**Hand-over after the visit to the national ports and waterways authority**

The authority inspects quay walls, lock gates and dam intakes with small remotely operated vehicles. It is tendering for a compact four-function electric underwater arm: it swings round, bends, turns its wrist and grips. Crews will use it to clear debris, hook on lines and undo screw plugs. The framework covers 200 arms a year.

What they need:

- Lift 1.6 kg in the middle of the jaws, in any pose, with the vehicle tilted up to 30 degrees.
- Grip with 170 N in the middle of the jaws. Open at least 80 mm at the tips and close within 4 s. Keep hold if the power fails.
- Turn the wrist without end, with 0.6 N m at 180 degrees/s. Swing and bend at 60 degrees/s, the swing over at least 300 degrees.
- Work in sea water and silt down to 300 m.
- Reach 200 mm deep through a 50 mm inspection opening.
- Hang straight within 450 mm of length and 140 x 110 mm across, plug included. Weigh no more than 1.5 kg in air.
- Fold up past its mount for transit. Ahead of the bracket, 200 mm above the mounting face is free.
- No cable or hose outside the arm, because divers work nearby.

The vehicle is fixed: four M4 screws on a 40 x 16 mm rectangle, and a six-contact underwater plug on an M10 x 1 bulkhead connector, carrying 24 V, 45 W at most, and a CAN pair. There is no hydraulic supply.

The tender also asks for a leak-test record with each arm, taken without opening it, and for joints that the authority's depot can exchange with hand tools. Special keys may be supplied.

We are a subsea equipment maker with a machine shop, clean assembly and a pressure tank. Our usual suppliers cover castings, forgings, sheet metal, mouldings, rubber, printed parts, coatings, gears, motors and circuit boards.

The designer's answer:

**Four motions inside a 40 mm tube**

The 50 mm opening settles the diameter before anything else. I take 40 mm for the tubes, which leaves 5 mm all round for an operator working by camera. Every drive has to fit inside that.

Next come the loads. The payload weighs 15.7 N and sits 248 mm from the bend axis, so with the forearm level it asks 3.9 N m. Forearm and hand, some 0.64 kg at about 110 mm, add 0.7 N m. The bend must therefore give 4.6 N m. The swing carries nothing while its axis is vertical. With the vehicle tilted 30 degrees, half the weight acts across 268 mm: 2.1 N m, and about 2.5 with the arm itself. At 300 m the sea presses with 30 bar.

For the swing I could use a second hinge or a roll about the upper tube. A hinge won't cover 300 degrees, so the base rolls, 175 degrees each way.

The bend must fold the arm back on itself. If the tube axes met at the hinge, two 40 mm tubes starting 38 mm from it would touch at about 124 degrees. I move the bend axis 20 mm sideways, one tube radius. The forearm then folds beside the upper tube and stops at just over 177 degrees, where it meets the base, which overhangs by 3 mm.

**Turning joints with the wires through the middle**

A 22 mm planetary gearmotor gives about 0.7 N m. The bend would need another stage of more than seven to one, and the solid shaft would push the wires outside. I choose 100 to 1 strain wave gears with hollow wave generators, driven by frameless motors on hollow shafts. A 4 mm steel tube, fixed to the output, runs back through each motor and carries the wires.

A reducer passes about 70 %, and I allow 0.4 N m for seal and bearing drag.

- **Base roll:** the motor could give 0.063 x 100 x 0.7 = 4.4 N m, but the size 8 gear is rated at 3. That leaves 2.6 N m against 2.5.
- **Bend:** size 8 would be far too small. Size 11 with a longer motor gives 0.079 x 100 x 0.7 - 0.4 = 5.1 N m against 4.6.
- **Wrist:** size 8 again, limited by current to 0.6 N m after drag. At its 3,000 rpm the base roll's winding would take about 22 of the 24 V in back-EMF alone, and the other 2 V won't cover winding, bridge and supply diode. So the wrist's motor has a quarter fewer turns: 22 x 0.75 = 16.5 V, for a third more current.

The catalogue's size 11 circular spline is 40 mm across, as wide as the whole drum. I order it at 35.9 mm. Its cup doesn't pass the 25 mm shaft seal either, so it lies in a long spindle head, and the bend housings grow to 98.5 mm over their covers.

One crossed roller bearing carries each output. The sea pushes each joint together with 3 MPa over the 25 mm seal, or 1.5 kN. Base roll and bend have 20 x 36 x 8 bearings. The wrist takes only 20 x 31 x 5, rated at 1.4 kN static, but its lever is half as long. Thrust counts by 0.44 against that rating, so the sea uses 0.65 kN of it.

The swing and bend twist their wires, and hard stops limit that; for the folded bend, the stop is the base itself. The endless wrist needs a slip ring. Running every motor's eight leads back to the base would put 24 wires through the first joint. Instead each drive has its own board, and six wires go from board to board: two for each pole and the CAN pair.

**A grip that holds without power**

The gripper has a 22 mm gearmotor and an M6 x 1 screw, which pulls a 10 mm rod through two O-rings. Of the gripper's drive, only the rod passes the hull. At a thread friction of 0.15 the screw needs 0.63 N m for 1,000 N. Its lead angle is 3.4 degrees, well under the friction angle, so it holds with the supply cut.

The rod's centre pin works two levers, 13 mm from their pivots. With 1,000 N on the rod, each jaw would get 500 x 13 / 38 = 171 N in its middle, and friction will take more than that 1 N. So the motor runs at its full 0.7 N m: 171 x 0.7 / 0.63 = 190 N. With little thread friction and the sea's 240 N on the rod, the pull may reach 1,340 x 0.7 / 0.63 + 240 = 1,730 N, and I size pin, blocks and levers for that. The centre pin takes 865 N on each side of the rod and bends to about 280 MPa, against a proof of 400. A bare pin would bear on each slot along a line. I put a phenolic block between them, which spreads 865 N over 3.3 x 5.6 mm: 47 MPa with the jaws shut, and 57 with them open, where the slot is tilted.

With the jaws open, each lever carries about 15.9 N m. The two levers' arms pass beside each other, so they twist as well as bend. I estimate up to 660 MPa in the slot corners, and choose titanium grade 5, which yields at 830. A black PVD coat keeps it from galling.

**Keeping 30 bar out**

Housings and tubes are aluminium 6061-T6, hard anodised. The longer tubes are recessed inside to a 1.3 mm wall: 3 x 20 / 1.3 = 46 MPa. Even an endless tube of that wall collapses only above 50 bar, and these recesses are short.

Most joints between tubes have radial screws outside an O-ring. A typical mouth measures 35 mm at the screws and 34 at the seal, so the ring passes the holes without being cut, and a 20 degree cone squeezes it. Each rotary joint has an energised PTFE seal on a lapped anodised journal, behind a narrow sand skirt.

At 200 a year I turn and mill these parts from bar and block. Casting would need tools, machining of every seat all the same, and a check for pores. Turning lets bearing, seal and thread seats be cut in one chucking. The small wire guides and the slip ring holder are printed in PA12; the clamp rings and the stop ring are laser cut.

**Building and exchanging joints**

Each joint is built as a unit on its turning shell: hub, spindle with seal and bearing, gear, motor, magnet and board. The bend's hub goes in after its spindle and is screwed from behind. I then work outward from the base, plugging the wires in before each housing closes and driving the radial screws. The gripper goes on last, then the covers and lid. A vacuum drawn through an M3 port in the base gives the leak record.

For exchange, the radial screws come out and the joint is unplugged. Opening its gland takes a split ring key, which we supply.

**Check against the brief**

- **Payload 1.6 kg:** met at the bend, 4.6 of 5.1 N m. The tilted base needs about 2.5 of 2.6, and its drag is only estimated, so that pose is to be tested in air; buoyancy helps under water.
- **Grip 170 N:** 190 N before seal and pivot friction, so it is to be tested at the surface. At depth the sea helps.
- **Opening and closing:** met, about 88 mm between the tips' teeth, and 8.8 mm of rod at 2.5 mm/s takes 3.5 s.
- **Hold without power:** met for the jaws. The joints have no brakes. Their boards short the windings, so a loaded arm sinks instead of falling; the rate is to be tested.
- **Wrist and speeds:** 60 degrees/s at swing and bend is met by the ratings. The wrist's 0.6 N m at 180 degrees/s is to be tested; its motor's back-EMF leaves 7.5 of the 24 V for winding, bridge and supply diode. The swing covers 350 degrees.
- **300 m:** to be tested in the tank, seals and whole arm. The tubes see only 46 MPa. The drum's flat cover would see up to about 240 at 2 mm, against a yield of 276, and the tank test must exceed 30 bar. So this cover is 3 mm thick: 240 x (2 / 3)² = 107 MPa. The lid, the base's side walls and floor, and the 2.5 mm cable cover are flat too, and their stresses must be worked out before the tank test.
- **Silt:** not shown. The rotary seals lie behind skirts, but the rod has only its bush before the O-rings. Both are to be cycled in silty water, and if the rod or its rings wear, the nose needs a wiper.
- **Opening of 50 mm:** met, about 40 mm across for some 265 mm.
- **Size:** met with the blanking plug, 406 mm long and 122 x 98.5 mm across. The vehicle's own plug may stand out up to 17 mm further.
- **Mass:** estimated at 1.1 to 1.3 kg, to be weighed.
- **Folding:** met with the base roll at zero; the hand then stands about 166 mm above the mount. Rolled toward the connector, the forearm would hit the base or the plug, and above the mounting face only the room ahead of the bracket is free. So the controller must allow more than 100 degrees of fold only within 60 degrees of roll, and more than 130 only with the base roll at zero and the jaws shut. This limit isn't in the model yet, which lets the bend reach 177 degrees at any roll. At 100 degrees even open jaws rise only 281 x sin 10° + 26 x cos 10° = 74 mm above the bend axis, and the mounting face lies 119.5 above it. The forearm then passes 69 - (99 - 20) x tan 10° = 55 mm under the vehicle's plug. At 130 degrees of fold and 60 of roll it passes the mounting face (20 + 119.5 x tan 50°) x cos 60° = 81 mm ahead of the base's axis.
- **No outside cables:** met beyond the vehicle's plug.
- **Mount and connector:** met, with four M4 threads on 40 x 16 mm in the lid and a six-contact M10 x 1 bulkhead connector.
- **Power 45 W:** kept by the base board, which measures at the inlet, losses included, and slows drives that pull together, the joints first; this is to be tested with all four at work. At rated output they would take 7.5 + 15.5 + 5 + 16.8 = 44.8 W, which leaves too little for the regulator and the boards, and a limit of 1.9 A behind the regulator would let 45.6 W through before those losses. So all four together run below their rated speeds. The three joints alone take 28 W, which leaves 17 W for regulator and boards, and keep theirs.
- **Leak record and depot exchange:** provided for; the exchange is to be tried with a depot crew.

The weak spots are side knocks and special parts. I put the base's four M2 screws at 18 N m, which is only about 58 N across the jaws. We must ask the authority how hard debris and lines may pull sideways, then check these screws and the reducers' peak torques against it, and enlarge what falls short. The wave generators, the bend's spline and the wrist motor's winding are made to order, so spares of them go to the depot with the first arms. There is no anode either: jointing compound and thread locker must keep the sea off bare aluminium beside steel. That stays open until a long soak in salt water; if corrosion shows, an anode must be added.

design.py (build123d, millimetres) builds the pieces and their assembly, and ends with product, the parts list, where each made piece names the folder of its shop programs. Its other words: bodies: what moves as one, the first standing still; joins: how the copies of a body hold; joints: a tree, each at 0 in the pose drawn; stops: copies that meet at the end of a range; loops: pins that close a linkage; couples: gears, screws, belts and cables; followers: pushed along until they touch; order: each copy with the way it comes from, and how far; show: about six seconds of the product at work; stands: false if it is held, hung or bolted down; mounted: what a wall, door or bench holds; pushed: stays until it is moved on; part_of: the larger machine; yearly: how many are made in a year; spec: the ratings, loads, sizes and flows of such a product; drives: what moves each axis; tools: tool points with their payload; unit: two parts of one bought reducer or screw; harnesses: wires and cables with their ends, holds and runs, cut to length. Part 1 of 4:

FILE: design.py
"""Four-function electric underwater arm: base roll, bend, wrist roll and grip."""

import math
from collections import namedtuple

from build123d import *


# ---- The arm from outside. A depth counts from the lid's outer face toward the jaw tips.
TOP = 406.3  # height of the lid's outer face
TUBE_D, SLEEVE_D, FRONT_D = 40, 37.6, 34.5
LID_T, BASE_DEPTH, BASE_R, BASE_END, BASE_CORNER = 5, 48.5, 23, 49.5, 1.5
LID_EDGE, BASE_EDGE, EDGE = 0.8, 1, 0.3  # chamfers
SCORE_X, SCORE_DEEP = -0.8, 0.3  # V line where the base's flat sides begin
LINE_DEEP = 0.45  # V grooves that set off the joint bands
ROLL_DEPTH, NECK_LINES = 54.3, (56, 59.7)
UPPER_SEAM, UPPER_SCREWS, UPPER_LINES, UPPER_SPIGOT = 81.4, 84.6, (83, 86.3), 90.7
BEND_DEPTH, BEND_OFFSET, DRUM_R = 119.5, 20, 20
LOWER_SEAM, LOWER_SCREWS, LOWER_LINES, LOWER_SPIGOT = 160.3, 156.5, (154.8, 158.2), 150.4
WRIST_DEPTH, FOREARM_LINES, WRIST_SEAM = 202, (203.8, 207.2, 212.4), 215.5
WRIST_RING_D, WRIST_RING_END = 38.6, 218
SLEEVE_SCREWS, SLEEVE_LINES, SLEEVE_END = 251, (219.1, 249.3, 252.5), 254
FRONT_RING_D, FRONT_RING_TOP, FRONT_TOP, FRONT_LINE, FRONT_END = 36.2, 256.6, 258.5, 260.2, 312.4
YOKE_D, YOKE_TOP, YOKE_FACE = 35, 316.2, 320.3
PIVOT_X, PIVOT_DEPTH, PIN_RISE = 13, 327.3, 1  # shut, the centre pin stands PIN_RISE behind the pivots
PLUG_DEPTH, NECK_D, NECK_L = 38, 16, 4.3
LOCK_D, LOCK_L, END_RING_D, END_RING_L, TIP_D, TIP_L = 26, 17.5, 21.5, 9, 14.3, 1.8
BAND_ANGLES, OUTPUT_ANGLES = range(0, 360, 90), range(0, 360, 45)

# ---- Fits and standard sizes
PITCH = {1.6: 0.35, 2: 0.4, 3: 0.5, 4: 0.7, 6: 1, 10: 1}  # M10 is the connector's fine thread
SLIP, BOND, SNUG = 0.04, 0.04, 0.01  # off the shaft: spigots, bonded seats, bearing journals
STAND_OFF = 0.1  # between faces that must not seat before their neighbours do
CORD, GROOVE_W, GROOVE_DEEP = 1, 1.3, 0.8  # static O-rings: 20 % squeeze, 76 % fill
BandScrew = namedtuple("BandScrew", "d length head hole sink tapped")
LIGHT, HEAVY = BandScrew(1.6, 5, 3, 1.7, 3.5, 3.5), BandScrew(2, 6, 3.8, 2.2, 4, 4.3)  # radial, countersunk, in ISO 273 fine holes; four M2 bear 18 N m of bending
HUB_SCREW = HEAVY._replace(length=8)
SINKS = {screw.hole: screw.sink for screw in (LIGHT, HEAVY)}
BAND_STEP, BAND_LAND, LEAD_IN = 1, 1.8, 1.4  # a mouth is wider at its screws than at its seal: the O-ring passes the holes free, and a 20 degree cone squeezes it
SMALL_CLEAR, SMALL_SEAT, M2_CLEAR, M2_SEAT = 1.8, 3.3, 2.2, 4.1

# ---- The drive cartridges of the three rotary joints: z = 0 lies in the spindle's head, with the motor above and the output below
SIX = range(0, 360, 60)
SOCKET_D, ROOM_D, CUP_ROOM_D = 34, 32, 21.4
BAND_D = SOCKET_D + BAND_STEP
# An output bearing and what is sized round it: the shoulders for its inner and outer rings, the gland's thread, O-ring seat and head, and the sand skirt.
Seat = namedtuple("Seat", "d width shoulder abutment thread mouth head skirt")
WIDE = Seat(d=36, width=8, shoulder=23.5, abutment=32, thread=37, mouth=37.5, head=37.5, skirt=38)
SLIM = Seat(d=31, width=5, shoulder=22.5, abutment=28, thread=33, mouth=34, head=36.6, skirt=37.2)
# A strain wave set, with its heights as its motor has them; the motor's stack is so much longer than STACK_L.
Gear = namedtuple("Gear", "d seat top teeth pcd angles hole cup_end boss_d boss_t bore cup_pcd longer")
SIZE_8 = Gear(d=30, seat=0, top=4, teeth=20.3, pcd=25.5, angles=SIX, hole=2.2, cup_end=-15, boss_d=12.5, boss_t=1.7, bore=5, cup_pcd=9, longer=0)
SIZE_11 = Gear(d=35.9, seat=-1.5, top=3.5, teeth=27.94, pcd=32.7, angles=range(15, 360, 30), hole=1.7, cup_end=-18.7, boss_d=17.5, boss_t=2.4, bore=7, cup_pcd=12.5, longer=2)
# socket: the fixed housing's bore; rim, floor, hub and end: the turning shell's rim, floor, hub pilot and underside; lift: of reducer and motor.
Joint = namedtuple("Joint", "seat gear socket rim floor hub end lift")
ROLL_JOINT = Joint(WIDE, SIZE_8, socket=SOCKET_D, rim=-7.3, floor=-29.5, hub=-30, end=-33, lift=0)
BEND_JOINT = Joint(WIDE, SIZE_11, socket=36, rim=-8.1, floor=-27.5, hub=-28, end=-31, lift=17.5)
WRIST_JOINT = Joint(SLIM, SIZE_8, socket=SOCKET_D, rim=-8.1, floor=-24.5, hub=-25, end=-28, lift=0)
JOINTS = (ROLL_JOINT, BEND_JOINT, WRIST_JOINT)
HEAD_TOP, HEAD_GROOVE, FLANGE_Z, SKIRT_GAP, BAND_Z, DRIVE_TURN = 3, 2, -5.8, 0.3, -3.5, -15  # the turn keeps the radial screws between the spline's
GLAND_TOP, GLAND_HEAD, GLAND_GROOVE, GLAND_LAND, GLAND_RELIEF, GLAND_ROOM, FINE = -6.1, -7.9, -9.4, -11.6, 0.9, -11, 0.5
KEY_SLOTS, KEY_SLOT_W, KEY_ROOT_D, KEY_CORNER = 8, 4, 32, 0.6
MOUTH_Z, THREAD_END, RUN_OUT_Z = -12, -15.9, -16.8
SEAL_D, SEAL_OD, SEAL_W, SEAL_TOP, SEAL_GAP = 25, 29.9, 2.2, -7.3, 0.15  # the light series groove for a PTFE rotary seal on a 1.78 cord
BEARING_D, BEARING_TOP, ROLLER_PCD, ROLLER_D = 20, -17, 27.7, 3
NUT_THREAD, NUT_D, NUT_W = 19, 24, 2.2
HUB_D, WIRE_HOLE, WIRE_SINK = 15, 5, 0.4
HUB_HEAD_T, HUB_WAIST_D, HUB_FOOT, HUB_PCD, HUB_SCREW_ANGLES = 4, 10, 7, 11.4, (75, 120, 165, 255, 300, 345)  # the bend's hub
CLAW_D, CLAW_L, STOP_POCKET_D, STOP_RING_D, STOP_RING_T, STOP_LUG_SPAN, STOP_TAB_SPAN = 18.2, 2.1, 25.6, 21, 1.9, 50, 30
ROLL_STOP, ROLL_PIN_R, ROLL_PIN_ANGLE, ROLL_PIN_OUT = 177, 11.7, 37.5, 2
DOWEL_D, DOWEL_L, DOWEL_R, DOWEL_ANGLES, SHIM_T = 2, 6, HUB_PCD / 2, (30, 210), 0.1
RATIO, CLAMP_RIM, CLAMP_BORE, CLAMP_T = 100, 2.1, 4.4, 1.52
SPLINE_PILOT_D, SPLINE_PILOT, SPLINE_LAND, SPINDLE_WAIST_D, SMALL_PLATE_SEAT = 29.4, 0.6, 6, 32.4, 4.6  # round the bend's circular spline
WAVE_HUB_D, WAVE_HUB_L, FLAT_R, FLAT_L, FLAT_ANGLES = 11, 3, 3.25, 4.8, (0, 90)
CLIP_GROOVE_D, CLIP_GROOVE_W, CLIP_T = 6.7, 0.9, 0.8  # DIN 471 for 7 mm
SHAFT_D, SHAFT_BORE, SHAFT_BEARING_OD, SHAFT_BEARING_W, FRONT_BEARING_Z, BOSS_D = 7, 5, 11, 3, 5.3, 13.4
PLATE_TOP, PILOT_TOP, PLATE_SEAT, PLATE_CEILING, PLATE_SKIRT = 6.3, 6.9, 4.9, 4.5, 0.8
STATOR_D, STATOR_BORE, STACK_Z, STACK_L, WINDING_D, WINDING_L = 25, 14.8, 10.3, 8, 22.6, 3
ROTOR_D, ROTOR_BORE, ROTOR_Z, ROTOR_L = 14.2, 9, 9.8, 9
CAN_D, CAN_WALL_D, CAN_BLEND, CAN_ROOM_D = 31.8, 27.2, 2.5, 23.6
TIE_R, TIE_ANGLES, TIE_SEAT, TIE_NOTCH = 14.15, (90, 210, 330), 16.5, 3.4
POST_R, POST_ANGLES, POST_D = 13, (0, 140, 230), 3.8
WAY_ANGLE, LEAD_R, LEAD_HOLE = 55, 10.4, 3.6  # where the motor's leads and the bus pass the board
MAGNET_D, MAGNET_BORE, MAGNET_T, SENSOR_R = 10, 6, 3, 7.2  # at the angle sensor: 105 mT radial, 48 mT tangential, and under 1 mT from the rotor
# Behind the stack; a longer motor takes these heights along.
REAR_BEARING_Z, CAN_CEILING, CAN_TOP = 19.3, 21.8, 23
WIRE_TUBE_D, WIRE_TUBE_WALL, WIRE_TUBE_TOP, CAP_TOP, DOG_W, DOG_L = 4, 0.4, 26.5, 28.4, 1.4, 1.1
BOARD_D, BOARD_T, BOARD_Z, BOARD_HOLE, NOTCH_R, NOTCH_W = 31, 1, 27, 7.8, 11.3, 4.4
SLIP_RING_D, SLIP_RING_Z, SLIP_RING_L, HOLDER_H, HOLDER_T = 10, 30, 13, 8, 5
WIRE_GUIDE_H, WIRE_GUIDE_T, BUNDLE_D = 4, 2.4, 2.2

# ---- Base, inside
BASE_WALL, BASE_FLOOR, CAVITY_CORNER = 4, 3.5, 6
ARCH_WALL, ARCH_SPAN, ARCH_TOP, ARCH_END, UNDERCUT_D = 1.8, 120, 12, 43.5, 20  # the round end bears the sea as an arch, and is undercut
LID_SPIGOT, LID_GROOVE, LID_WEB, LID_RIM, LID_RIB, LID_POST_D, LID_POST = 9, 6.4, 3.1, 2.2, 7, 5, 11
MAIN_X, MAIN_L, MAIN_W, MAIN_T, MAIN_CORNER = 16.5, 55, 32, 1.6, 5
MOUNT_PITCH, MOUNT_ACROSS, MAIN_ACROSS = 40, 16, 26  # vehicle mount: four blind M4
PORT_X, PORT_DEPTH, PORT_THREAD = 30, 25, 3
TAIL_L, PAD_W, PAD_TOP, PAD_BLEND = 10, 14, 30, 5.8  # the connector's thread, and the pad that it goes through
# ---- Lid screws
LID_SCREW_R, LID_SCREW_STEP, LID_SCREW_END, LID_SEAT, LID_SEAT_D = 21, 11.2, 10, 2.7, 4.2

# ---- Bend housings: the origin lies on the bend axis, the tube's axis at x = BEND_OFFSET
DRUM_FACE, BLOCK_FACE, LUG_FACE, COVER_T, DRIVE_Y = 60.5, 33, 32, 2.5, -2.8
COVER_PCD, COVER_ANGLES, COVER_EDGE, COVER_SINK = 35, (0, 90, 135, 180, 225, 270, 315), 0.7, 1.6
COVER_SPIGOT, COVER_WEB, COVER_ROOM_D, DRUM_COVER_T = 2.7, 3, 28.6, 3.5  # the drum cover's flat web sees 107 MPa at 30 bar
BLOCK_X, SLANT_TOP, CHIN_X, CHIN_ANGLE, CHIN_R, CHEEK_EDGE = 20.3, 16.5, 26.4, 20, 12, 0.8
LUG_ANGLE, RELIEF_R, RELIEF_GAP = 32, 36, 0.4
LUG_CORNER, CHANNEL_INSET, CHANNEL_SEAL, WIRE_WAY_D, GROMMET_L = 8, 6.5, 4.9, 5, 3
DRUM_SCREW_ANGLES, CHEEK_BORE_TOP = (120, 180, 240), 34  # the fourth screw lies in a counterbore through the cheek
UPPER_ROOM, LOWER_ROOM, ROOM_RECESS_D, WELL_D, WELL_DEEP = 24, -24, 36, 23, 2.8  # floors of the tube ends
LOWER_RECESS = -25.6  # the lower recess begins where the slant leaves it a full hull wall
UPPER_WAY, UPPER_WAY_END, LOWER_WAY_Y, LOWER_WAY_D = (14, -10), 13, 11, 7
BUS_WAY_R, BUS_WAY_ANGLE, BUS_WAY_Y = 11.5, 45, (-7.2, -30.7)  # a scallop in the drum's bore takes the bus past the reducer
CHEEK_POCKET, CHEEK_POCKET_D, CHEEK_POCKET_END = (26.3, -5.5), 15, 7.5
STOP_R, STOP_ANGLE, STOP_D, STOP_L, STOP_OUT, STOP_PLAY = 24, -15, 4, 12, 2.5, 2.2
HULL_WALL = 1.3  # where the tubes are recessed inside: 46 MPa at 30 bar; between their thick ends they stand over 100 bar
SPIGOT_BORE, SCREW_RIB_D, SCREW_RIB_W = 29.5, 22, 5.2  # a rib inside each spigot keeps its threads blind
ROLL_RANGE, BEND_RANGE = [-175, 175], [-3, 177]

# ---- Grip actuator, by depth
GRIP_SPACER, GRIP_POST_R, GRIP_BOARD_HOLE, GRIP_BOARD_SLOT = 2, 12.6, 5, 3.4
COUPLING_TOP, FRONT_MOUTH_D, FRONT_THREAD, FRONT_PITCH, FRONT_LAND, FRONT_SPIGOT = 244.9, 30, 29, 0.75, 3.2, 8.5
FRONT_BORE, FRONT_SHOULDER_D = 27.5, 25.5
GEAR_D, GEAR_L, GEAR_FACE, GEAR_PCD, GEAR_BOSS_D = 22, 24, 278, 18.5, 10
GRIP_MOTOR_D, GRIP_MOTOR_L, GEAR_SHAFT_D, GEAR_SHAFT_L, GEAR_FLAT = 22, 16, 4, 10.5, 1.5
MOTOR_PLATE_END, MOTOR_PLATE_PILOT, MOTOR_PLATE_STEP, MOTOR_SEAT = 281.5, 24.5, 280.7, 279.4
RACE_D, RACE_OD, RACE_W, COLLAR_TOP, COLLAR_END = 7, 13, 4.5, 284.5, 289
GUIDE_TOP, GUIDE_D, HOUSING_SCREW_R, HOUSING_SEAT, HOUSING_WAIST_D, HOUSING_WAIST_L = 295, 20.8, 10.5, 284.3, 16.4, 7.5
SCREW_D, SCREW_END, STROKE = 6, 312, 8.8
LEAD_NUT_TOP, LEAD_NUT_D, LEAD_NUT_FLATS, LEAD_NUT_TAIL, ROD_THREAD = 296, 16, 11, 9.3, 8
ROD_D, ROD_TOP, ROD_CORD, ROD_GROOVES, ROD_GROOVE_D, ROD_GROOVE_W = 10, 298.5, 1.5, (308.1, 311), 12.45, 2
NOSE_FLOOR, NOSE_ROOM_D, NOSE_BORE, ROD_BUSH_D, ROD_BUSH_L, BUSH_PRESS = ROD_TOP + STROKE, 25, 10.15, 14, 2.3, 0.05
TONGUE_TOP, TONGUE_W = 316.2, 9  # the tongue passes the seated O-rings free, and a 20 degree cone behind it opens them
YOKE_SCREW, YOKE_SINK, NOSE_DOWEL_Y = (5, 11.3), 2.1, 8.3

# ---- Yoke, levers and jaws: the origin lies on a pivot, x points outward and y toward the base
FLUTE_ANGLES, FLUTE_D, FLUTE_DEEP = (35, 145, 215, 325), 7, 0.8
LUG_R, LUG_OUT, SIDE_PLAY = 4.4, 7.5, 0.1
PIN_D, CENTRE_PIN_D, PIN_HEAD_D, PIN_HEAD_T = 4, 5, 7, 1.2
WASHERS = {PIN_D: (4.3, 9, 0.8), CENTRE_PIN_D: (5.3, 10, 1)}  # bore, outside, thickness
E_CLIPS = {PIN_D: (3.2, 7, 0.6), CENTRE_PIN_D: (4, 9, 0.7)}  # DIN 6799: groove, outside, thickness
LEVER_T, TONGUE_T, TANG_T, ROOT_T, BLADE_T, PIVOT_BUSH_D, PAD_OUT = 9, 3.5, 6, 12, 8, 5.5, 9
LEVER_R, HUB_ARC, ARM_R, ARM_REACH, ARM_PAD_X, ARM_PAD_CORNER = 4.3, (15, 155), 5.5, 14.7, -5.3, 1.2
SLOT_X, BLOCK_W, BLOCK_CORNER, BLOCK_PLAY, PIN_PLAY = (-12.9, -15.2), 6.6, 1.6, 0.08, 0.02
SLOT_ROOT, WEB_R, WEB_FACE = 2.4, 2.4, 1.25  # the other lever's arm passes over the web's face
TANG_X, TANG_END, TANG_ROOT, SOCKET_RELIEF, SOCKET_LEAD = (-7, 2), -16, 0.85, 2.7, 1
TOOTH_T, FORK_GAP = 3, 5  # the one jaw's tooth enters the other's fork
JAW_TOP, JAW_BACK, JAW_FRONT, JAW_SCREW, JAW_STEP = -5, 6.1, -11.9, (-3, -11.7), -18.5
JAW_SEAT_D, JAW_SINK, JAW_CORNER = 8.6, 0.5, 3
JAW_BACK_ARC = ((JAW_BACK, -13), (1.4, -47), (-11.9, -76))
JAW_BITE_ARC = ((-PIVOT_X, -59.7), (-5.7, -38), (JAW_FRONT, -17.7))
JAW_TOOTH, TOOTH_STEP = ((-14.2, PIVOT_DEPTH - TOP), (-15.1, -78.4), (-15.1, -76), (-PIVOT_X, -73.7)), -73
WINDOW_R = 0.85
WINDOWS = (((-7.7, -19), (3, -19), (2.2, -28), (-4, -28)),
           ((-3.5, -30.7), (1.7, -30.7), (0.4, -38.7), (-2.6, -38.7)),
           ((-2.8, -41.3), (-0.2, -41.3), (-2.6, -49.7), (-4.5, -49.2)),
           ((-4.9, -51.6), (-3.1, -52.4), (-6, -59.1), (-9.6, -66.6), (-11.4, -66.6), (-11.4, -63.1), (-7.9, -58.1)))


# ---------------------------------------------------------------- features

Profile = namedtuple("Profile", "top outside inside grooves threads", defaults=((), (), ()))
Groove = namedtuple("Groove", "mouth root top width vee", defaults=(False,))
Thread = namedtuple("Thread", "male d pitch top end")
Bore = namedtuple("Bore", "kind d depth places through", defaults=(False,))  # kind: drill, flat, sink, ream or tap
UP, DOWN = (Align.CENTER, Align.CENTER, Align.MIN), (Align.CENTER, Align.CENTER, Align.MAX)
POINT = 0.3  # length of a drill's point, in diameters


def polar(r, angle):
    return r * math.cos(math.radians(angle)), r * math.sin(math.radians(angle))


def circle_of(r, angles, z, facing=1):
    """Places on a bolt circle, facing up or down."""
    return [Pos(*polar(r, a), z) * Rot(90 - 90 * facing, 0, 0) for a in angles]


def radial(r, angles, z):
    """Places round a tube, facing outward."""
    return [Rot(0, 0, a) * Pos(r, 0, z) * Rot(0, 90, 0) for a in angles]


def hung(top, outside, inside=(), grooves=(), threads=()):
    """A profile given by depths; its origin lies in its upper face."""
    def rows(lands):
        return [(d, top - depth, *edge) for d, depth, *edge in lands]
    return Profile(0, rows(outside), rows(inside), [g._replace(top=top - g.top) for g in grooves],
                   [t._replace(top=top - t.top, end=top - t.end) for t in threads])


def contour(profile, side):
    """(radius, z) from the top down, outside (1) or inside (-1). A land is (diameter, lower end, chamfer); a pair of diameters is a cone."""
    lands = (profile.outside if side > 0 else profile.inside) or [(0, profile.outside[-1][1])]
    radii = [(d[0] / 2, d[1] / 2) if isinstance(d, tuple) else (d / 2, d / 2) for d, *_ in lands]
    points, top = [], profile.top
    for k, (_, end, *edge) in enumerate(lands):
        before = side * (radii[k][0] - radii[k - 1][1]) if k else math.inf
        after = side * (radii[k][1] - radii[k + 1][0]) if k + 1 < len(lands) else math.inf
        for r, z, step, way in ((radii[k][0], top, before, -1), (radii[k][1], end, after, 1)):
            c = min(edge[0] if edge else EDGE, step, 0.45 * (top - end)) if r and radii[k][0] == radii[k][1] else 0
            points += [(r, z + way * c), (r - side * c, z)][::way] if c > 0.01 else [(r, z)]
        top = end
    return [p for k, p in enumerate(points) if not k or math.dist(p, points[k - 1]) > 1e-6]


def groove_section(groove):
    mouth = groove.mouth + math.copysign(0.02, groove.mouth - groove.root)
    with BuildSketch() as section:
        with Locations((groove.mouth / 2 if groove.vee else (mouth + groove.root) / 4, groove.top - groove.width / 2)):
            if groove.vee:
                RegularPolygon(groove.width / 2, 4)
            else:
                Rectangle(abs(mouth - groove.root) / 2, groove.width)
    return section.sketch


def half_section(profile):
    with BuildSketch(Plane.XZ) as section:
        Polygon(*contour(profile, -1), *contour(profile, 1)[::-1], align=None)
        for groove in profile.grooves:
            add(groove_section(groove), mode=Mode.SUBTRACT)
    return section.sketch


def revolved(section):
    with BuildPart() as part:
        revolve(section, Axis.Z)
    return part.part


def turned(profile):
    return revolved(half_section(profile))


def tap_drill(bore):
    """Diameter and depth of the hole under a thread."""
    return bore.d - PITCH[bore.d], bore.depth + 1.7 * PITCH[bore.d]


def drill(bores):
    """Cuts holes in the part that is being built. Each place's z points out of the work."""
    for bore in bores:
        lands = ([((SINKS[bore.d], bore.d), (bore.d - SINKS[bore.d]) / 2)] if bore.kind == "sink" else []) + [(bore.d, -bore.depth, 0)]
        if not bore.through and bore.kind != "flat":
            d, depth = tap_drill(bore) if bore.kind == "tap" else (bore.d, bore.depth)
            lands += [(d, -depth, 0)] * (bore.kind == "tap") + [((d, 0), -depth - POINT * d)]
        with BuildSketch(Plane.XZ, mode=Mode.PRIVATE) as section:
            points = contour(Profile(0, lands), 1)
            Polygon((0, 0), *[(0, points[-1][1])] * (points[-1][0] > 0), *points[::-1], align=None)
        tool = revolved(section.sketch)
        add([place * tool for place in bore.places], mode=Mode.SUBTRACT)


def seal_groove(bore, top):
    return Groove(bore, bore - 2 * GROOVE_DEEP, top, GROOVE_W)


def recess(bore, d, top, end):
    """Thins a tube's wall from inside."""
    return Groove(bore, d - 2 * HULL_WALL, top, abs(end - top))


def line(d, top):
    return Groove(d, d - 2 * LINE_DEEP, top, 2 * LINE_DEEP, vee=True)


def bore_out(profile, place):
    """Cuts a profile's bore and grooves in the housing that is being built."""
    points = [(r, z) for r, z in contour(profile, -1) if r]
    with BuildSketch(Plane.XZ, mode=Mode.PRIVATE) as section:
        Polygon((0, points[0][1]), (0, points[-1][1]), *points[::-1], align=None)
        for groove in profile.grooves:
            add(groove_section(groove))
    add(place * revolved(section.sketch), mode=Mode.SUBTRACT)


def band_holes(screw, d, bore, angles, z, place=Location()):
    """Countersunk holes for radial screws."""
    return Bore("sink", screw.hole, (d - bore) / 2 + 0.1, [place * p for p in radial(d / 2, angles, z)], True)


def band_threads(screw, d, angles, z):
    return Bore("tap", screw.d, screw.tapped, radial(d / 2, angles, z))


def band_seats(screw, d, angles, z):
    return radial((d + screw.head - screw.sink) / 2, angles, z)


def clocked(angles):
    """A housing's angles as its cartridge has them."""
    return [angle - DRIVE_TURN for angle in angles]


def sectors(r, angles, span):
    with BuildSketch() as sketch:
        for angle in angles:
            with BuildLine():
                rim = CenterArc((0, 0), r, angle - span / 2, span)
                Polyline(rim @ 1, polar(1, angle + span / 2), polar(1, angle - span / 2), rim @ 0)
            make_face()
    return sketch.sketch


def notches(r, angles, width):
    """Round-ended notches that run outward from a circle."""
    with BuildSketch() as sketch:
        for angle in angles:
            with Locations(Rot(0, 0, angle) * Pos(r + 3, 0)):
                SlotCenterToCenter(6, width)
    return sketch.sketch


def flutes(r, angles, d):
    with BuildSketch() as sketch:
        with Locations(*[polar(r, a) for a in angles]):
            Circle(d / 2)
    return sketch.sketch


# ---------------------------------------------------------------- drive cartridge

STEP_Z = BAND_Z + BAND_LAND


def socket_bore(joint):
    """In a fixed housing: shoulder, O-ring seat, lead-in, land for the radial screws, sand skirt."""
    band = joint.socket + BAND_STEP
    return [(ROOM_D, joint.lift + PLATE_TOP), (joint.socket, STEP_Z + STAND_OFF + LEAD_IN), ((joint.socket, band), STEP_Z + STAND_OFF), (band, FLANGE_Z, 0.4),
            (joint.seat.skirt, joint.rim + SKIRT_GAP, 0)]


def shell_bore(joint, pocket=None):
    """In a turning shell: lead-in, O-ring seat, gland thread, bearing seat, room for the nut, hub pilot, wire hole."""
    seat, bearing_end = joint.seat, BEARING_TOP - joint.seat.width
    room = [(seat.abutment, bearing_end - 1, 0.1)] * bool(pocket) + [(pocket or seat.abutment, joint.floor, 0.1)]
    return [((seat.mouth + 0.7, seat.mouth), joint.rim - 1), (seat.mouth, MOUTH_Z, 0), (seat.thread, THREAD_END, 0), (seat.thread - FINE, RUN_OUT_Z, 0),
            (seat.d, bearing_end), *room, (HUB_D, joint.hub, 0.15), (WIRE_HOLE, joint.end, WIRE_SINK)]


def shell_thread(joint):
    return Thread(False, joint.seat.thread, FINE, MOUTH_Z, THREAD_END)


def shell_dowels(joint):
    return Bore("ream", DOWEL_D - 0.02, joint.hub - joint.end, circle_of(DOWEL_R, DOWEL_ANGLES, joint.end, -1), True)


def shell_holes(joint):
    return [Bore("tap", 2, joint.hub - joint.end, circle_of(joint.gear.cup_pcd / 2, SIX, joint.end, -1), True), shell_dowels(joint)]


def spindle_profile(joint, top, bore, claws=0, grooves=()):
    """Head, seal land, bearing journal and nut thread. The seal runs on hard anodising that is lapped to Ra 0.2, free of lead."""
    bearing_end = BEARING_TOP - joint.seat.width
    nut_end = bearing_end - NUT_W
    return Profile(top, [(joint.socket - SLIP, STEP_Z), (joint.socket + BAND_STEP - SLIP, FLANGE_Z, 0.2), (SEAL_D, BEARING_TOP + 2.2),
                         ((SEAL_D, joint.seat.shoulder), BEARING_TOP), (BEARING_D - SNUG, bearing_end + GROOVE_W), (NUT_THREAD, nut_end),
                         *[(CLAW_D, nut_end - claws, 0.15)] * bool(claws)],
                   [bore, (CUP_ROOM_D, SIZE_8.cup_end, 0.1), (HUB_D + 0.6, nut_end - claws, 0.1)],
                   [seal_groove(joint.socket, HEAD_GROOVE), Groove(NUT_THREAD, NUT_THREAD - 0.7, bearing_end + GROOVE_W, GROOVE_W), *grooves],
                   [Thread(True, NUT_THREAD, FINE, bearing_end, nut_end)])


BEND_SEAT, BEND_CUP_END, BEND_BAND_D = BEND_JOINT.lift + SIZE_11.seat, BEND_JOINT.lift + SIZE_11.cup_end, BEND_JOINT.socket + BAND_STEP
SPINDLE = spindle_profile(ROLL_JOINT, HEAD_TOP, (SIZE_8.d, SIZE_8.seat), claws=CLAW_L)
WRIST_SPINDLE = spindle_profile(WRIST_JOINT, HEAD_TOP, (SIZE_8.d, SIZE_8.seat))
BEND_SPINDLE = spindle_profile(BEND_JOINT, BEND_SEAT, (SPLINE_PILOT_D, BEND_CUP_END - 0.5),
                               grooves=[Groove(BEND_JOINT.socket, SPINDLE_WAIST_D, BEND_SEAT - SPLINE_LAND, BEND_SEAT - SPLINE_LAND - HEAD_TOP)])
SPINDLE_HOLES = [Bore("tap", 2, 3.8, circle_of(SIZE_8.pcd / 2, SIZE_8.angles, SIZE_8.seat)), band_threads(HEAVY, BAND_D, clocked(BAND_ANGLES), BAND_Z)]
BEND_SPINDLE_HOLES = [Bore("tap", 1.6, 4.5, circle_of(SIZE_11.pcd / 2, SIZE_11.angles, BEND_SEAT)),
                      band_threads(HEAVY._replace(tapped=HEAVY.tapped + (BEND_BAND_D - BAND_D) / 2), BEND_BAND_D, clocked((0, *DRUM_SCREW_ANGLES)), BAND_Z)]
STOP_RING_PLAY = ROLL_STOP - (180 - STOP_LUG_SPAN / 2 - math.degrees(math.asin(DOWEL_D / 2 / ROLL_PIN_R)))
STOP_TABS = (ROLL_PIN_ANGLE, ROLL_PIN_ANGLE + 180)
CLAW_GAPS, CLAW_END = (NUT_THREAD / 2, STOP_TABS, STOP_TAB_SPAN + 2 * STOP_RING_PLAY), SPINDLE.outside[-1][1]


def make_spindle():
    with BuildPart() as spindle:
        revolve(half_section(SPINDLE), Axis.Z)
        extrude(Pos(0, 0, CLAW_END) * sectors(*CLAW_GAPS), CLAW_L, mode=Mode.SUBTRACT)
        drill(SPINDLE_HOLES)
    return spindle.part


def make_bend_spindle():
    """The larger cup doesn't go through the seal, so it lies in the long head."""
    with BuildPart() as spindle:
        revolve(half_section(BEND_SPINDLE), Axis.Z)
        drill(BEND_SPINDLE_HOLES)
    return spindle.part


def make_wrist_spindle():
    with BuildPart() as spindle:
        revolve(half_section(WRIST_SPINDLE), Axis.Z)
        drill(SPINDLE_HOLES)
    return spindle.part


def stop_ring_outline():
    with BuildSketch() as sketch:
        Circle(STOP_RING_D / 2)
        add(sectors(STOP_POCKET_D / 2 - 0.3, STOP_TABS[1:], STOP_LUG_SPAN))
        Circle(CLAW_D / 2 + 0.15, mode=Mode.SUBTRACT)
        add(sectors(CLAW_D / 2 + 1, STOP_TABS, STOP_TAB_SPAN))
        Circle(HUB_D / 2 + 0.3, mode=Mode.SUBTRACT)
    return sketch.sketch


def make_stop_ring():
    """Ends the base roll: the shell's pin meets its lug, and takes it along until its tabs meet the spindle's claws."""
    with BuildPart() as stop:
        extrude(stop_ring_outline(), STOP_RING_T)
    return stop.part


def gland_profile(seat):
    """Its nose clamps the bearing's outer ring."""
    head = [(seat.head, GLAND_HEAD, 0.1)] * (seat.head > seat.mouth)
    return Profile(GLAND_TOP, [*head, (seat.mouth - SLIP, GLAND_LAND, 0.1), (seat.thread, THREAD_END + 0.3), (seat.d - 0.2, BEARING_TOP, 0.1)],
                   [(SEAL_D + 2 * SEAL_GAP, GLAND_ROOM, 0.2), (seat.abutment, BEARING_TOP, 0.1)],
                   [seal_groove(seat.mouth, GLAND_GROOVE), Groove(seat.thread, seat.thread - 0.7, GLAND_LAND, GLAND_RELIEF),
                    Groove(SEAL_D + 2 * SEAL_GAP, SEAL_OD, SEAL_TOP, SEAL_W), Groove(seat.abutment, seat.abutment + 1.6, GLAND_ROOM - EDGE, GLAND_ROOM - EDGE - THREAD_END)],
                   [Thread(True, seat.thread, FINE, GLAND_LAND - GLAND_RELIEF, THREAD_END + 0.3)])


GLAND, WRIST_GLAND = gland_profile(WIDE), gland_profile(SLIM)


def key_slots():
    """Square flanks for a split ring key, whose lugs go in from the side under the spindle's flange: each bears 11 N m or more."""
    with BuildSketch(Plane.XY.offset(GLAND_TOP)) as sketch:
        with PolarLocations(KEY_ROOT_D / 2, KEY_SLOTS):
            RectangleRounded(KEY_SLOT_W, KEY_SLOT_W, KEY_CORNER, align=(Align.MIN, Align.CENTER))
    return sketch.sketch


def gland_of(profile):
    with BuildPart() as gland:
        revolve(half_section(profile), Axis.Z)
        extrude(key_slots(), GLAND_HEAD - GLAND_TOP, mode=Mode.SUBTRACT)
    return gland.part


def make_gland():
    return gland_of(GLAND)


def make_wrist_gland():
    return gland_of(WRIST_GLAND)


RING_NUT = Profile(0, [(NUT_D, -NUT_W)], [(NUT_THREAD, -NUT_W, 0)], [], [Thread(False, NUT_THREAD, FINE, 0, -NUT_W)])
NUT_NOTCHES = (NUT_D / 2 + 0.8, range(0, 360, 90), 3.4)


def make_ring_nut():
    with BuildPart() as nut:
        revolve(half_section(RING_NUT), Axis.Z)
        extrude(flutes(*NUT_NOTCHES), -NUT_W, mode=Mode.SUBTRACT)
    return nut.part


WIRE_BORE, DOWEL_SEAT = WIRE_TUBE_D - 2 * WIRE_TUBE_WALL, DOWEL_L / 2 + 1.1
HUB_TOP, BEND_HUB_TOP = SIZE_8.cup_end - SHIM_T, BEND_CUP_END - SHIM_T


def hub_profile(joint):
    return Profile(SIZE_8.cup_end + 1.5, [(SIZE_8.bore - 0.02, HUB_TOP, 0.1), ((SIZE_8.boss_d, HUB_D - SLIP), HUB_TOP - 1.2), (HUB_D - SLIP, joint.hub, 0.2)],
                   [(WIRE_TUBE_D + 0.03, joint.hub, 0.1)])


def hub_dowels(joint):
    return Bore("ream", DOWEL_D + 0.02, DOWEL_SEAT, circle_of(DOWEL_R, DOWEL_ANGLES, joint.hub, -1))


def hub_holes(joint):
    return [Bore("drill", M2_CLEAR, HUB_TOP - joint.hub, circle_of(SIZE_8.cup_pcd / 2, SIX, HUB_TOP), True), hub_dowels(joint)]


def hub_of(joint):
    with BuildPart() as hub:
        revolve(half_section(hub_profile(joint)), Axis.Z)
        drill(hub_holes(joint))
    return hub.part


def make_output_hub():
    return hub_of(ROLL_JOINT)


def make_wrist_output_hub():
    return hub_of(WRIST_JOINT)


WAIST_TOP, WAIST_END = BEND_HUB_TOP - HUB_HEAD_T, BEND_JOINT.hub + HUB_FOOT
BEND_HUB = Profile(BEND_CUP_END + 1.5, [(SIZE_11.bore - 0.02, BEND_HUB_TOP, 0.1), (SIZE_11.boss_d, WAIST_TOP), (HUB_D - SLIP, BEND_JOINT.hub, 0.2)],
                   [(WIRE_TUBE_D + 0.03, BEND_JOINT.hub, 0.1)], [Groove(HUB_D, HUB_WAIST_D, WAIST_TOP, WAIST_TOP - WAIST_END)])
BEND_HUB_HOLES = [Bore("tap", 2, HUB_HEAD_T, circle_of(SIZE_11.cup_pcd / 2, SIX, BEND_HUB_TOP), True),
                  Bore("tap", HUB_SCREW.d, HUB_FOOT, circle_of(HUB_PCD / 2, HUB_SCREW_ANGLES, BEND_JOINT.hub, -1), True), hub_dowels(BEND_JOINT)]


def make_bend_output_hub():
    """Goes in through the spindle, foot first, and is screwed from behind the shell's floor; two dowels key it."""
    with BuildPart() as hub:
        revolve(half_section(BEND_HUB), Axis.Z)
        drill(BEND_HUB_HOLES)
    return hub.part


def rear_lift(joint):
    return joint.lift + joint.gear.longer


def wire_tube_of(joint):
    """Bonded flush with the hub's underside. It stands free in the rotor shaft, with 0.5 all round."""
    with BuildPart() as tube:
        with BuildSketch(Plane.XY.offset(joint.hub)):
            Circle(WIRE_TUBE_D / 2)
            Circle(WIRE_BORE / 2, mode=Mode.SUBTRACT)
        extrude(amount=rear_lift(joint) + WIRE_TUBE_TOP - joint.hub)
    return tube.part


def make_wire_tube():
    return wire_tube_of(ROLL_JOINT)


def make_bend_wire_tube():
    return wire_tube_of(BEND_JOINT)


def make_wrist_wire_tube():
    return wire_tube_of(WRIST_JOINT)


MAGNET_Z = WIRE_TUBE_TOP - MAGNET_T
MAGNET_CAP = Profile(CAP_TOP, [(BOARD_HOLE - 0.8, WIRE_TUBE_TOP, 0.1), (MAGNET_BORE - 1.5 * BOND, MAGNET_Z - 0.8)],
                     [(WIRE_BORE - 0.1, WIRE_TUBE_TOP + 0.4, 0.6), (WIRE_BORE - 0.1, WIRE_TUBE_TOP, 0), (WIRE_TUBE_D + BOND, MAGNET_Z - 0.8, 0.2)])


def dog_slot():
    with BuildSketch(Plane.XY.offset(CAP_TOP)) as sketch:
        Rectangle(MAGNET_D, DOG_W)
    return sketch.sketch


def make_magnet_cap():
    """The brittle magnet is bonded on it with clearance. It covers the wire tube's edge, on a weak adhesive that a twist frees for service.
    In the wrist its slot drives the slip ring."""
    with BuildPart() as cap:
        revolve(half_section(MAGNET_CAP), Axis.Z)
        extrude(dog_slot(), -DOG_L, mode=Mode.SUBTRACT)
    return cap.part


WIRE_BUSH_END = ROLL_JOINT.end - ROLL_JOINT.hub - 0.3
WIRE_BUSH = Profile(0, [((WIRE_HOLE + 2 * WIRE_SINK - SLIP, WIRE_HOLE - SLIP), -WIRE_SINK), (WIRE_HOLE - SLIP, WIRE_BUSH_END, 0.15)],
                    [(WIRE_BORE, -1, 0), (WIRE_BORE, WIRE_BUSH_END, 0.5)])


def make_wire_bush():
    """Keeps the wires off the shell's edge. The hub traps its countersunk head."""
    with BuildPart() as bush:
        revolve(half_section(WIRE_BUSH), Axis.Z)
    return bush.part


def clamp_ring_of(gear):
    with BuildPart() as ring:
        with BuildSketch():
            Circle(gear.cup_pcd / 2 + CLAMP_RIM)
            Circle(CLAMP_BORE / 2, mode=Mode.SUBTRACT)
            with PolarLocations(gear.cup_pcd / 2, len(SIX)):
                Circle(M2_CLEAR / 2, mode=Mode.SUBTRACT)
        extrude(amount=CLAMP_T)
    return ring.part


def make_clamp_ring():
    return clamp_ring_of(SIZE_8)


def make_bend_clamp_ring():
    return clamp_ring_of(SIZE_11)


FRONT_BEARING_TOP = FRONT_BEARING_Z + SHAFT_BEARING_W


def plate_profile(joint, lands):
    """lands: its bore under the ceiling, which centres it on the circular spline."""
    return Profile(FRONT_BEARING_TOP, [(BOSS_D, PILOT_TOP, 0.2), (STATOR_D + 0.02, PLATE_TOP, 0.15), (joint.socket - 0.1, lands[-1][1])],
                   [(SHAFT_BEARING_OD, FRONT_BEARING_Z), (10, PLATE_CEILING, 0), *lands])


BEARING_PLATE = plate_profile(ROLL_JOINT, [(CUP_ROOM_D, SIZE_8.top, 0), (SIZE_8.d, SIZE_8.top - PLATE_SKIRT, 0.15)])
BEARING_PLATE_HOLES = [Bore("flat", M2_SEAT, PILOT_TOP - PLATE_SEAT, circle_of(SIZE_8.pcd / 2, SIZE_8.angles, PILOT_TOP)),
                       Bore("drill", SIZE_8.hole, PLATE_SEAT - SIZE_8.top, circle_of(SIZE_8.pcd / 2, SIZE_8.angles, PLATE_SEAT), True),
                       Bore("tap", 1.6, PLATE_TOP - SIZE_8.top, circle_of(TIE_R, TIE_ANGLES, PLATE_TOP), True)]
BEND_PLATE = plate_profile(BEND_JOINT, [(SPLINE_PILOT_D, SIZE_11.top, 0.15)])
BEND_PLATE_HOLES = [Bore("drill", SIZE_11.hole, SMALL_PLATE_SEAT - SIZE_11.top, circle_of(SIZE_11.pcd / 2, SIZE_11.angles, SMALL_PLATE_SEAT), True),
                    Bore("tap", 1.6, PLATE_TOP - SIZE_11.top, circle_of(TIE_R, TIE_ANGLES, PLATE_TOP), True)]
BEND_PLATE_NOTCHES = (SIZE_11.pcd / 2, SIZE_11.angles, SMALL_SEAT)


def make_bearing_plate():
    with BuildPart() as plate:
        revolve(half_section(BEARING_PLATE), Axis.Z)
        drill(BEARING_PLATE_HOLES)
    return plate.part


def make_bend_bearing_plate():
    with BuildPart() as plate:
        revolve(half_section(BEND_PLATE), Axis.Z)
        extrude(Pos(0, 0, SMALL_PLATE_SEAT) * notches(*BEND_PLATE_NOTCHES), PLATE_TOP - SMALL_PLATE_SEAT, mode=Mode.SUBTRACT)
        drill(BEND_PLATE_HOLES)
    return plate.part


def shaft_profile(gear):
    rear, end = REAR_BEARING_Z + gear.longer, gear.seat - FLAT_L
    return Profile(rear + SHAFT_BEARING_W, [(SHAFT_D - SNUG, rear), (ROTOR_BORE - BOND, ROTOR_Z), (10.5, FRONT_BEARING_TOP + 0.5, 0.15),
                                            (ROTOR_BORE - BOND, FRONT_BEARING_TOP, 0.1), (SHAFT_D - SNUG, end)], [(SHAFT_BORE, end, 0.2)],
                   [Groove(SHAFT_D, CLIP_GROOVE_D, gear.seat - WAVE_HUB_L + CLIP_GROOVE_W - CLIP_T - SLIP, CLIP_GROOVE_W)])


def rotor_shaft_of(gear):
    with BuildPart() as shaft:
        revolve(half_section(shaft_profile(gear)), Axis.Z)
        with Locations(*radial(FLAT_R, FLAT_ANGLES, gear.seat - FLAT_L / 2)):  # flats for the wave generator's set screws
            Box(FLAT_L, SHAFT_D, 1, align=UP, mode=Mode.SUBTRACT)
    return shaft.part


def make_rotor_shaft():
    return rotor_shaft_of(SIZE_8)


def make_bend_rotor_shaft():
    return rotor_shaft_of(SIZE_11)


def can_profile(gear):
    rear = REAR_BEARING_Z + gear.longer
    return Profile(BOARD_Z + gear.longer, [(CAN_D, PLATE_TOP)],
                   [(2 * POST_R - POST_D - 1, CAN_TOP + gear.longer, 0), (10, rear + SHAFT_BEARING_W + STAND_OFF, 0), (SHAFT_BEARING_OD, rear),
                    (CAN_ROOM_D, STACK_Z + STACK_L + gear.longer, 0), (STATOR_D + BOND, PLATE_TOP, 0.15)])


def can_holes(gear):
    heads = Bore("flat", M2_SEAT + 0.2, 0.8, circle_of(gear.pcd / 2, gear.angles, PLATE_TOP, -1))  # room for the spline screws' heads, where they lie under it
    return [Bore("drill", SMALL_CLEAR, TIE_SEAT - PLATE_TOP, circle_of(TIE_R, TIE_ANGLES, PLATE_TOP, -1), True),
            Bore("flat", LEAD_HOLE, CAN_TOP - CAN_CEILING + 0.2, circle_of(LEAD_R, [WAY_ANGLE], CAN_TOP + gear.longer)),
            Bore("tap", 1.6, 3.7, circle_of(POST_R, POST_ANGLES, BOARD_Z + gear.longer)), *[heads] * (gear.pcd < CAN_D)]


def can_outline():
    """A thin wall, with a rib for each tie screw and each board post."""
    with BuildSketch() as sketch:
        Circle(CAN_WALL_D / 2)
        add([flutes(TIE_R, TIE_ANGLES, SMALL_SEAT), flutes(POST_R, POST_ANGLES, POST_D + 0.2)])
        offset(amount=CAN_BLEND)  # out and back: rounds the roots of the ribs
        offset(amount=-CAN_BLEND)
    return sketch.sketch


def winding_room():
    with BuildSketch() as sketch:
        Circle(CAN_ROOM_D / 2)
        Circle(BOSS_D / 2, mode=Mode.SUBTRACT)
    return sketch.sketch


def motor_can_of(gear):
    with BuildPart() as can:
        extrude(can_outline(), CAN_TOP + gear.longer)
        extrude(flutes(POST_R, POST_ANGLES, POST_D), BOARD_Z + gear.longer)
        revolve(half_section(can_profile(gear)), Axis.Z, mode=Mode.INTERSECT)
        extrude(Pos(0, 0, REAR_BEARING_Z + gear.longer) * winding_room(), CAN_CEILING - REAR_BEARING_Z, mode=Mode.SUBTRACT)
        extrude(Pos(0, 0, TIE_SEAT) * notches(TIE_R, TIE_ANGLES, TIE_NOTCH), CAN_TOP + gear.longer - TIE_SEAT, mode=Mode.SUBTRACT)
        drill(can_holes(gear))
    return can.part


def make_motor_can():
    return motor_can_of(SIZE_8)


def make_bend_motor_can():
    return motor_can_of(SIZE_11)


def make_joint_board():
    with BuildPart() as board:
        with BuildSketch():
            Circle(BOARD_D / 2)
            Circle(BOARD_HOLE / 2, mode=Mode.SUBTRACT)
            add(notches(NOTCH_R, [WAY_ANGLE], NOTCH_W), mode=Mode.SUBTRACT)
            add(flutes(POST_R, POST_ANGLES, SMALL_CLEAR), mode=Mode.SUBTRACT)
        extrude(amount=BOARD_T)
    return board.part


def tripod(bore, height, depth):
    """A ring on three legs, which stands on a joint board under its screws."""
    with BuildPart() as holder:
        extrude(flutes(POST_R, POST_ANGLES, POST_D + 0.2), height)
        with BuildSketch(Plane.XY.offset(height)):
            Circle(bore / 2 + 1.2)
            for angle in POST_ANGLES:
                Rectangle(POST_R, 1.6, rotation=angle, align=(Align.MIN, Align.CENTER))
            Circle(bore / 2, mode=Mode.SUBTRACT)
        extrude(amount=-depth)
        extrude(flutes(POST_R, POST_ANGLES, SMALL_CLEAR + 0.1), height, mode=Mode.SUBTRACT)
    return holder.part


def make_slip_ring_holder():
    return tripod(SLIP_RING_D + 0.2, HOLDER_H, HOLDER_T)


def make_wire_guide():
    """Its grommet holds the bus on the joint's axis, clear of the turning tube, and keeps the twist from the plug."""
    return tripod(WIRE_WAY_D, WIRE_GUIDE_H, WIRE_GUIDE_T)

# ---------------------------------------------------------------- base

def base_outline(inset=0, corner=BASE_CORNER, depth=0):
    r, end = BASE_R - inset, BASE_END - inset
    with BuildSketch(Plane.XY.offset(-depth)) as sketch:
        with BuildLine():
            Polyline((0, -r), (end, -r), (end, r), (0, r))
            CenterArc((0, 0), r, 90, 180)
        make_face()
        fillet(sketch.vertices().group_by(Axis.X)[-1], corner)
    return sketch.sketch


def cavity_outline(inset=0, depth=0):
    return base_outline(BASE_WALL + inset, CAVITY_CORNER - inset, depth)


def lower_cavity():
    with BuildSketch(Plane.XY.offset(-PAD_TOP)) as sketch:
        add(cavity_outline())
        with Locations((BASE_END, 0)):
            Rectangle(2 * TAIL_L, PAD_W, mode=Mode.SUBTRACT)
        fillet(sketch.vertices().sort_by_distance((BASE_END, 0))[:2], PAD_BLEND)
    return sketch.sketch


ARCH_R = BASE_R - ARCH_WALL - UNDERCUT_D / 2


def arch_undercut():
    with BuildSketch(Plane.XY.offset(-ARCH_TOP)) as sketch:
        with BuildLine(mode=Mode.PRIVATE):
            path = CenterArc((0, 0), ARCH_R, 180 - ARCH_SPAN / 2, ARCH_SPAN)
        SlotArc(path, UNDERCUT_D)
    return sketch.sketch


def score_lines():
    with BuildSketch() as sketch:
        with Locations((SCORE_X, BASE_R), (SCORE_X, -BASE_R)):
            RegularPolygon(SCORE_DEEP, 4)
    return sketch.sketch


LID_SCREWS = [(x, side * y) for side in (-1, 1) for x, y in
              (polar(LID_SCREW_R, 135), *[(k * LID_SCREW_STEP, LID_SCREW_R) for k in range(4)], (BASE_END - BASE_R + LID_SCREW_R, LID_SCREW_END))]
RIBS = (MAIN_X - MOUNT_PITCH / 2, MAIN_X + MOUNT_PITCH / 2)
LID_POSTS = [(x, side * MAIN_ACROSS / 2) for x in RIBS for side in (-1, 1)]
NECK_PLACE = Pos(0, 0, -ROLL_DEPTH)
PLUG_PLACE = Pos(BASE_END, 0, -PLUG_DEPTH) * Rot(0, 90, 0)
PORT_PLACE = Pos(PORT_X, BASE_R, -PORT_DEPTH) * Rot(-90, 0, 0)  # vacuum test port
BASE_HOLES = [Bore("tap", 2, 4.4, [Pos(x, y, -LID_T) for x, y in LID_SCREWS]),
              Bore("tap", 10, TAIL_L, [PLUG_PLACE], True),  # M10 x 1 for the bulkhead connector
              Bore("flat", PORT_THREAD + 2 * GROOVE_W, GROOVE_DEEP, [PORT_PLACE]), Bore("tap", PORT_THREAD, BASE_WALL, [PORT_PLACE], True),
              band_holes(HEAVY, TUBE_D, BAND_D, BAND_ANGLES, BAND_Z - ROLL_DEPTH)]
NECK_END = ROLL_JOINT.rim + SKIRT_GAP
BASE_NECK = Profile(ROLL_DEPTH - BASE_DEPTH + BASE_FLOOR + 1, [(TUBE_D, NECK_END)], socket_bore(ROLL_JOINT), [line(TUBE_D, ROLL_DEPTH - depth + LINE_DEEP) for depth in NECK_LINES])


def make_base_housing():
    with BuildPart() as base:
        extrude(base_outline(depth=LID_T), LID_T - BASE_DEPTH)
        chamfer(base.edges().group_by(Axis.Z)[0], BASE_EDGE)
        extrude(cavity_outline(), -PAD_TOP, mode=Mode.SUBTRACT)
        extrude(lower_cavity(), PAD_TOP + BASE_FLOOR - BASE_DEPTH, mode=Mode.SUBTRACT)
        chamfer(base.edges().group_by(Axis.Z)[-1], EDGE)
        with Locations((0, 0, -BASE_DEPTH)):
            Cylinder(TUBE_D / 2, ROLL_DEPTH - NECK_END - BASE_DEPTH, align=DOWN)
        chamfer(base.edges().group_by(Axis.Z)[0], EDGE)
        bore_out(BASE_NECK, NECK_PLACE)
        extrude(arch_undercut(), ARCH_TOP - ARCH_END, mode=Mode.SUBTRACT)
        extrude(score_lines(), -BASE_DEPTH, mode=Mode.SUBTRACT)
        drill(BASE_HOLES)
    return base.part


LID_HOLES = [Bore("flat", LID_SEAT_D, LID_SEAT, [Pos(x, y) for x, y in LID_SCREWS]),
             Bore("drill", M2_CLEAR, LID_T - LID_SEAT, [Pos(x, y, -LID_SEAT) for x, y in LID_SCREWS], True),
             Bore("tap", 4, 6, [Pos(x, side * MOUNT_ACROSS / 2) for x in RIBS for side in (-1, 1)]),
             Bore("tap", 2, 4.1, [Pos(x, y, -LID_POST) * Rot(180, 0, 0) for x, y in LID_POSTS])]


def lid_pockets():
    with BuildSketch() as sketch:
        add(cavity_outline(LID_RIM))
        with Locations((RIBS[0], 0)):
            Rectangle(LID_RIB, 2 * BASE_R, mode=Mode.SUBTRACT)
        with Locations((RIBS[1] - LID_RIB / 2, 0)):
            Rectangle(BASE_END, 2 * BASE_R, align=(Align.MIN, Align.CENTER), mode=Mode.SUBTRACT)
        fillet(sketch.vertices(), 3.5)
    return sketch.sketch


def lid_posts():
    with BuildSketch() as sketch:
        with Locations(*LID_POSTS):
            Circle(LID_POST_D / 2)
    return sketch.sketch


def make_lid():
    with BuildPart() as lid:
        extrude(base_outline(), -LID_T)
        chamfer(lid.edges().group_by(Axis.Z)[-1], LID_EDGE)
        extrude(cavity_outline(SLIP, LID_T), LID_T - LID_SPIGOT)
        chamfer(lid.edges().group_by(Axis.Z)[0], EDGE)
        with BuildSketch(Plane.XY.offset(-LID_GROOVE)):
            add(cavity_outline())
            add(cavity_outline(GROOVE_DEEP), mode=Mode.SUBTRACT)
        extrude(amount=-GROOVE_W, mode=Mode.SUBTRACT)
        extrude(Pos(0, 0, -LID_WEB) * lid_pockets(), -LID_SPIGOT, mode=Mode.SUBTRACT)
        extrude(Pos(0, 0, -LID_SPIGOT) * lid_posts(), LID_SPIGOT - LID_POST)
        with Locations(*LID_SCREWS):  # flared seats, which break through the rim
            Cone(LID_SEAT_D / 2, LID_SEAT_D / 2 + LID_SEAT * math.tan(math.radians(30)), LID_SEAT, align=DOWN, mode=Mode.SUBTRACT)
        extrude(score_lines(), -LID_T, mode=Mode.SUBTRACT)
        drill(LID_HOLES[1:])
    return lid.part


def make_base_board():
    with BuildPart() as board:
        with BuildSketch():
            RectangleRounded(MAIN_L, MAIN_W, MAIN_CORNER)
            with GridLocations(MOUNT_PITCH, MAIN_ACROSS, 2, 2):
                Circle(M2_CLEAR / 2, mode=Mode.SUBTRACT)
        extrude(amount=MAIN_T)
    return board.part


UPPER_GROOVE = seal_groove(SOCKET_D, ROLL_DEPTH - UPPER_SPIGOT + 2.4)
UPPER_TUBE = Profile(ROLL_JOINT.rim, [(TUBE_D, ROLL_DEPTH - UPPER_SEAM), (BAND_D - SLIP, ROLL_DEPTH - UPPER_SCREWS - BAND_LAND, 0.2), (SOCKET_D - SLIP, ROLL_DEPTH - UPPER_SPIGOT)],
                     [*shell_bore(ROLL_JOINT, STOP_POCKET_D), (SPIGOT_BORE, ROLL_DEPTH - UPPER_SPIGOT)], [UPPER_GROOVE], [shell_thread(ROLL_JOINT)])
UPPER_TUBE_HOLES = [*shell_holes(ROLL_JOINT), band_threads(LIGHT, BAND_D, clocked(OUTPUT_ANGLES), ROLL_DEPTH - UPPER_SCREWS),
                    Bore("ream", DOWEL_D - 0.02, ROLL_JOINT.floor - ROLL_JOINT.end, circle_of(ROLL_PIN_R, [ROLL_PIN_ANGLE], ROLL_JOINT.end, -1), True)]


def make_upper_tube():
    with BuildPart() as tube:
        revolve(half_section(UPPER_TUBE), Axis.Z)
        drill(UPPER_TUBE_HOLES)
    return tube.part


# ---------------------------------------------------------------- bend

DRIVE_PLACE = Pos(0, DRIVE_Y, 0) * Rot(90, 0, 0) * Rot(0, 0, DRIVE_TURN)
FIXED_Y, MOVING_Y, CHANNEL_Y = DRIVE_Y - BEND_JOINT.rim - SKIRT_GAP, DRIVE_Y - BEND_JOINT.rim, DRIVE_Y - BEND_JOINT.end
SOCKET = Profile(DRUM_FACE + DRIVE_Y, [(2 * DRUM_R, BEND_JOINT.rim + SKIRT_GAP)], socket_bore(BEND_JOINT),
                 [recess(ROOM_D, 2 * DRUM_R, DRUM_FACE + DRIVE_Y - 5.5, BEND_JOINT.lift + PLATE_TOP + 1.5)])
SHELL = Profile(BEND_JOINT.rim, [(2 * DRUM_R, BEND_JOINT.end)], shell_bore(BEND_JOINT), [], [shell_thread(BEND_JOINT)])
UPPER_END, LOWER_END = BEND_DEPTH - UPPER_SEAM, BEND_DEPTH - LOWER_SEAM
TUBE_PLACE = Pos(BEND_OFFSET, 0, 0)
UPPER_STEP, LOWER_STEP = BEND_DEPTH - UPPER_SCREWS - BAND_LAND - STAND_OFF, BEND_DEPTH - LOWER_SCREWS + BAND_LAND + STAND_OFF
UPPER_MOUTH = Profile(UPPER_END, [(TUBE_D, 0)],
                      [(BAND_D, UPPER_STEP, 0.4), ((BAND_D, SOCKET_D), UPPER_STEP - LEAD_IN), (SOCKET_D, UPPER_ROOM), (0, 0)],
                      [Groove(SOCKET_D, ROOM_RECESS_D, BEND_DEPTH - UPPER_SPIGOT, BEND_DEPTH - UPPER_SPIGOT - UPPER_ROOM - EDGE),
                       *[line(TUBE_D, BEND_DEPTH - depth + LINE_DEEP) for depth in UPPER_LINES]])
LOWER_MOUTH = Profile(0, [(TUBE_D, LOWER_END)],
                      [(0, LOWER_ROOM + WELL_DEEP), (WELL_D, LOWER_ROOM), (SOCKET_D, LOWER_STEP + LEAD_IN), ((SOCKET_D, BAND_D), LOWER_STEP), (BAND_D, LOWER_END, 0.4)],
                      [Groove(SOCKET_D, ROOM_RECESS_D, LOWER_RECESS, LOWER_RECESS + LOWER_SPIGOT - BEND_DEPTH),
                       *[line(TUBE_D, BEND_DEPTH - depth + LINE_DEEP) for depth in LOWER_LINES]])


def side_plane(y):
    """Sketches on it are seen from the front, and extrude toward the viewer."""
    return Plane.XZ.offset(-y)


def facing(y, points, side):
    """Places on the front (-1) or back (1) of a housing."""
    return [Pos(x, y, z) * Rot(-90 * side, 0, 0) for x, z in points]


def on_tangent(angle, x, r=DRUM_R):
    """The point at x on the drum's tangent at that angle."""
    cos, sin = polar(1, angle)
    return x, (r - x * cos) / sin


def cheek_outline(y=0):
    """The fixed housing from the front: a slant, a round chin, and a tangent to the drum."""
    chin, far = on_tangent(CHIN_ANGLE - 90, CHIN_X), TUBE_D + 2
    slant = (far, SLANT_TOP + (SLANT_TOP - chin[1]) * (far - TUBE_D) / (TUBE_D - CHIN_X))
    with BuildSketch(side_plane(y)) as sketch:
        Polygon(on_tangent(CHIN_ANGLE - 90, -2), chin, slant, (far, UPPER_END), (-2, UPPER_END), align=None)
        fillet(sketch.vertices().sort_by_distance(chin)[0], CHIN_R)
    return sketch.sketch
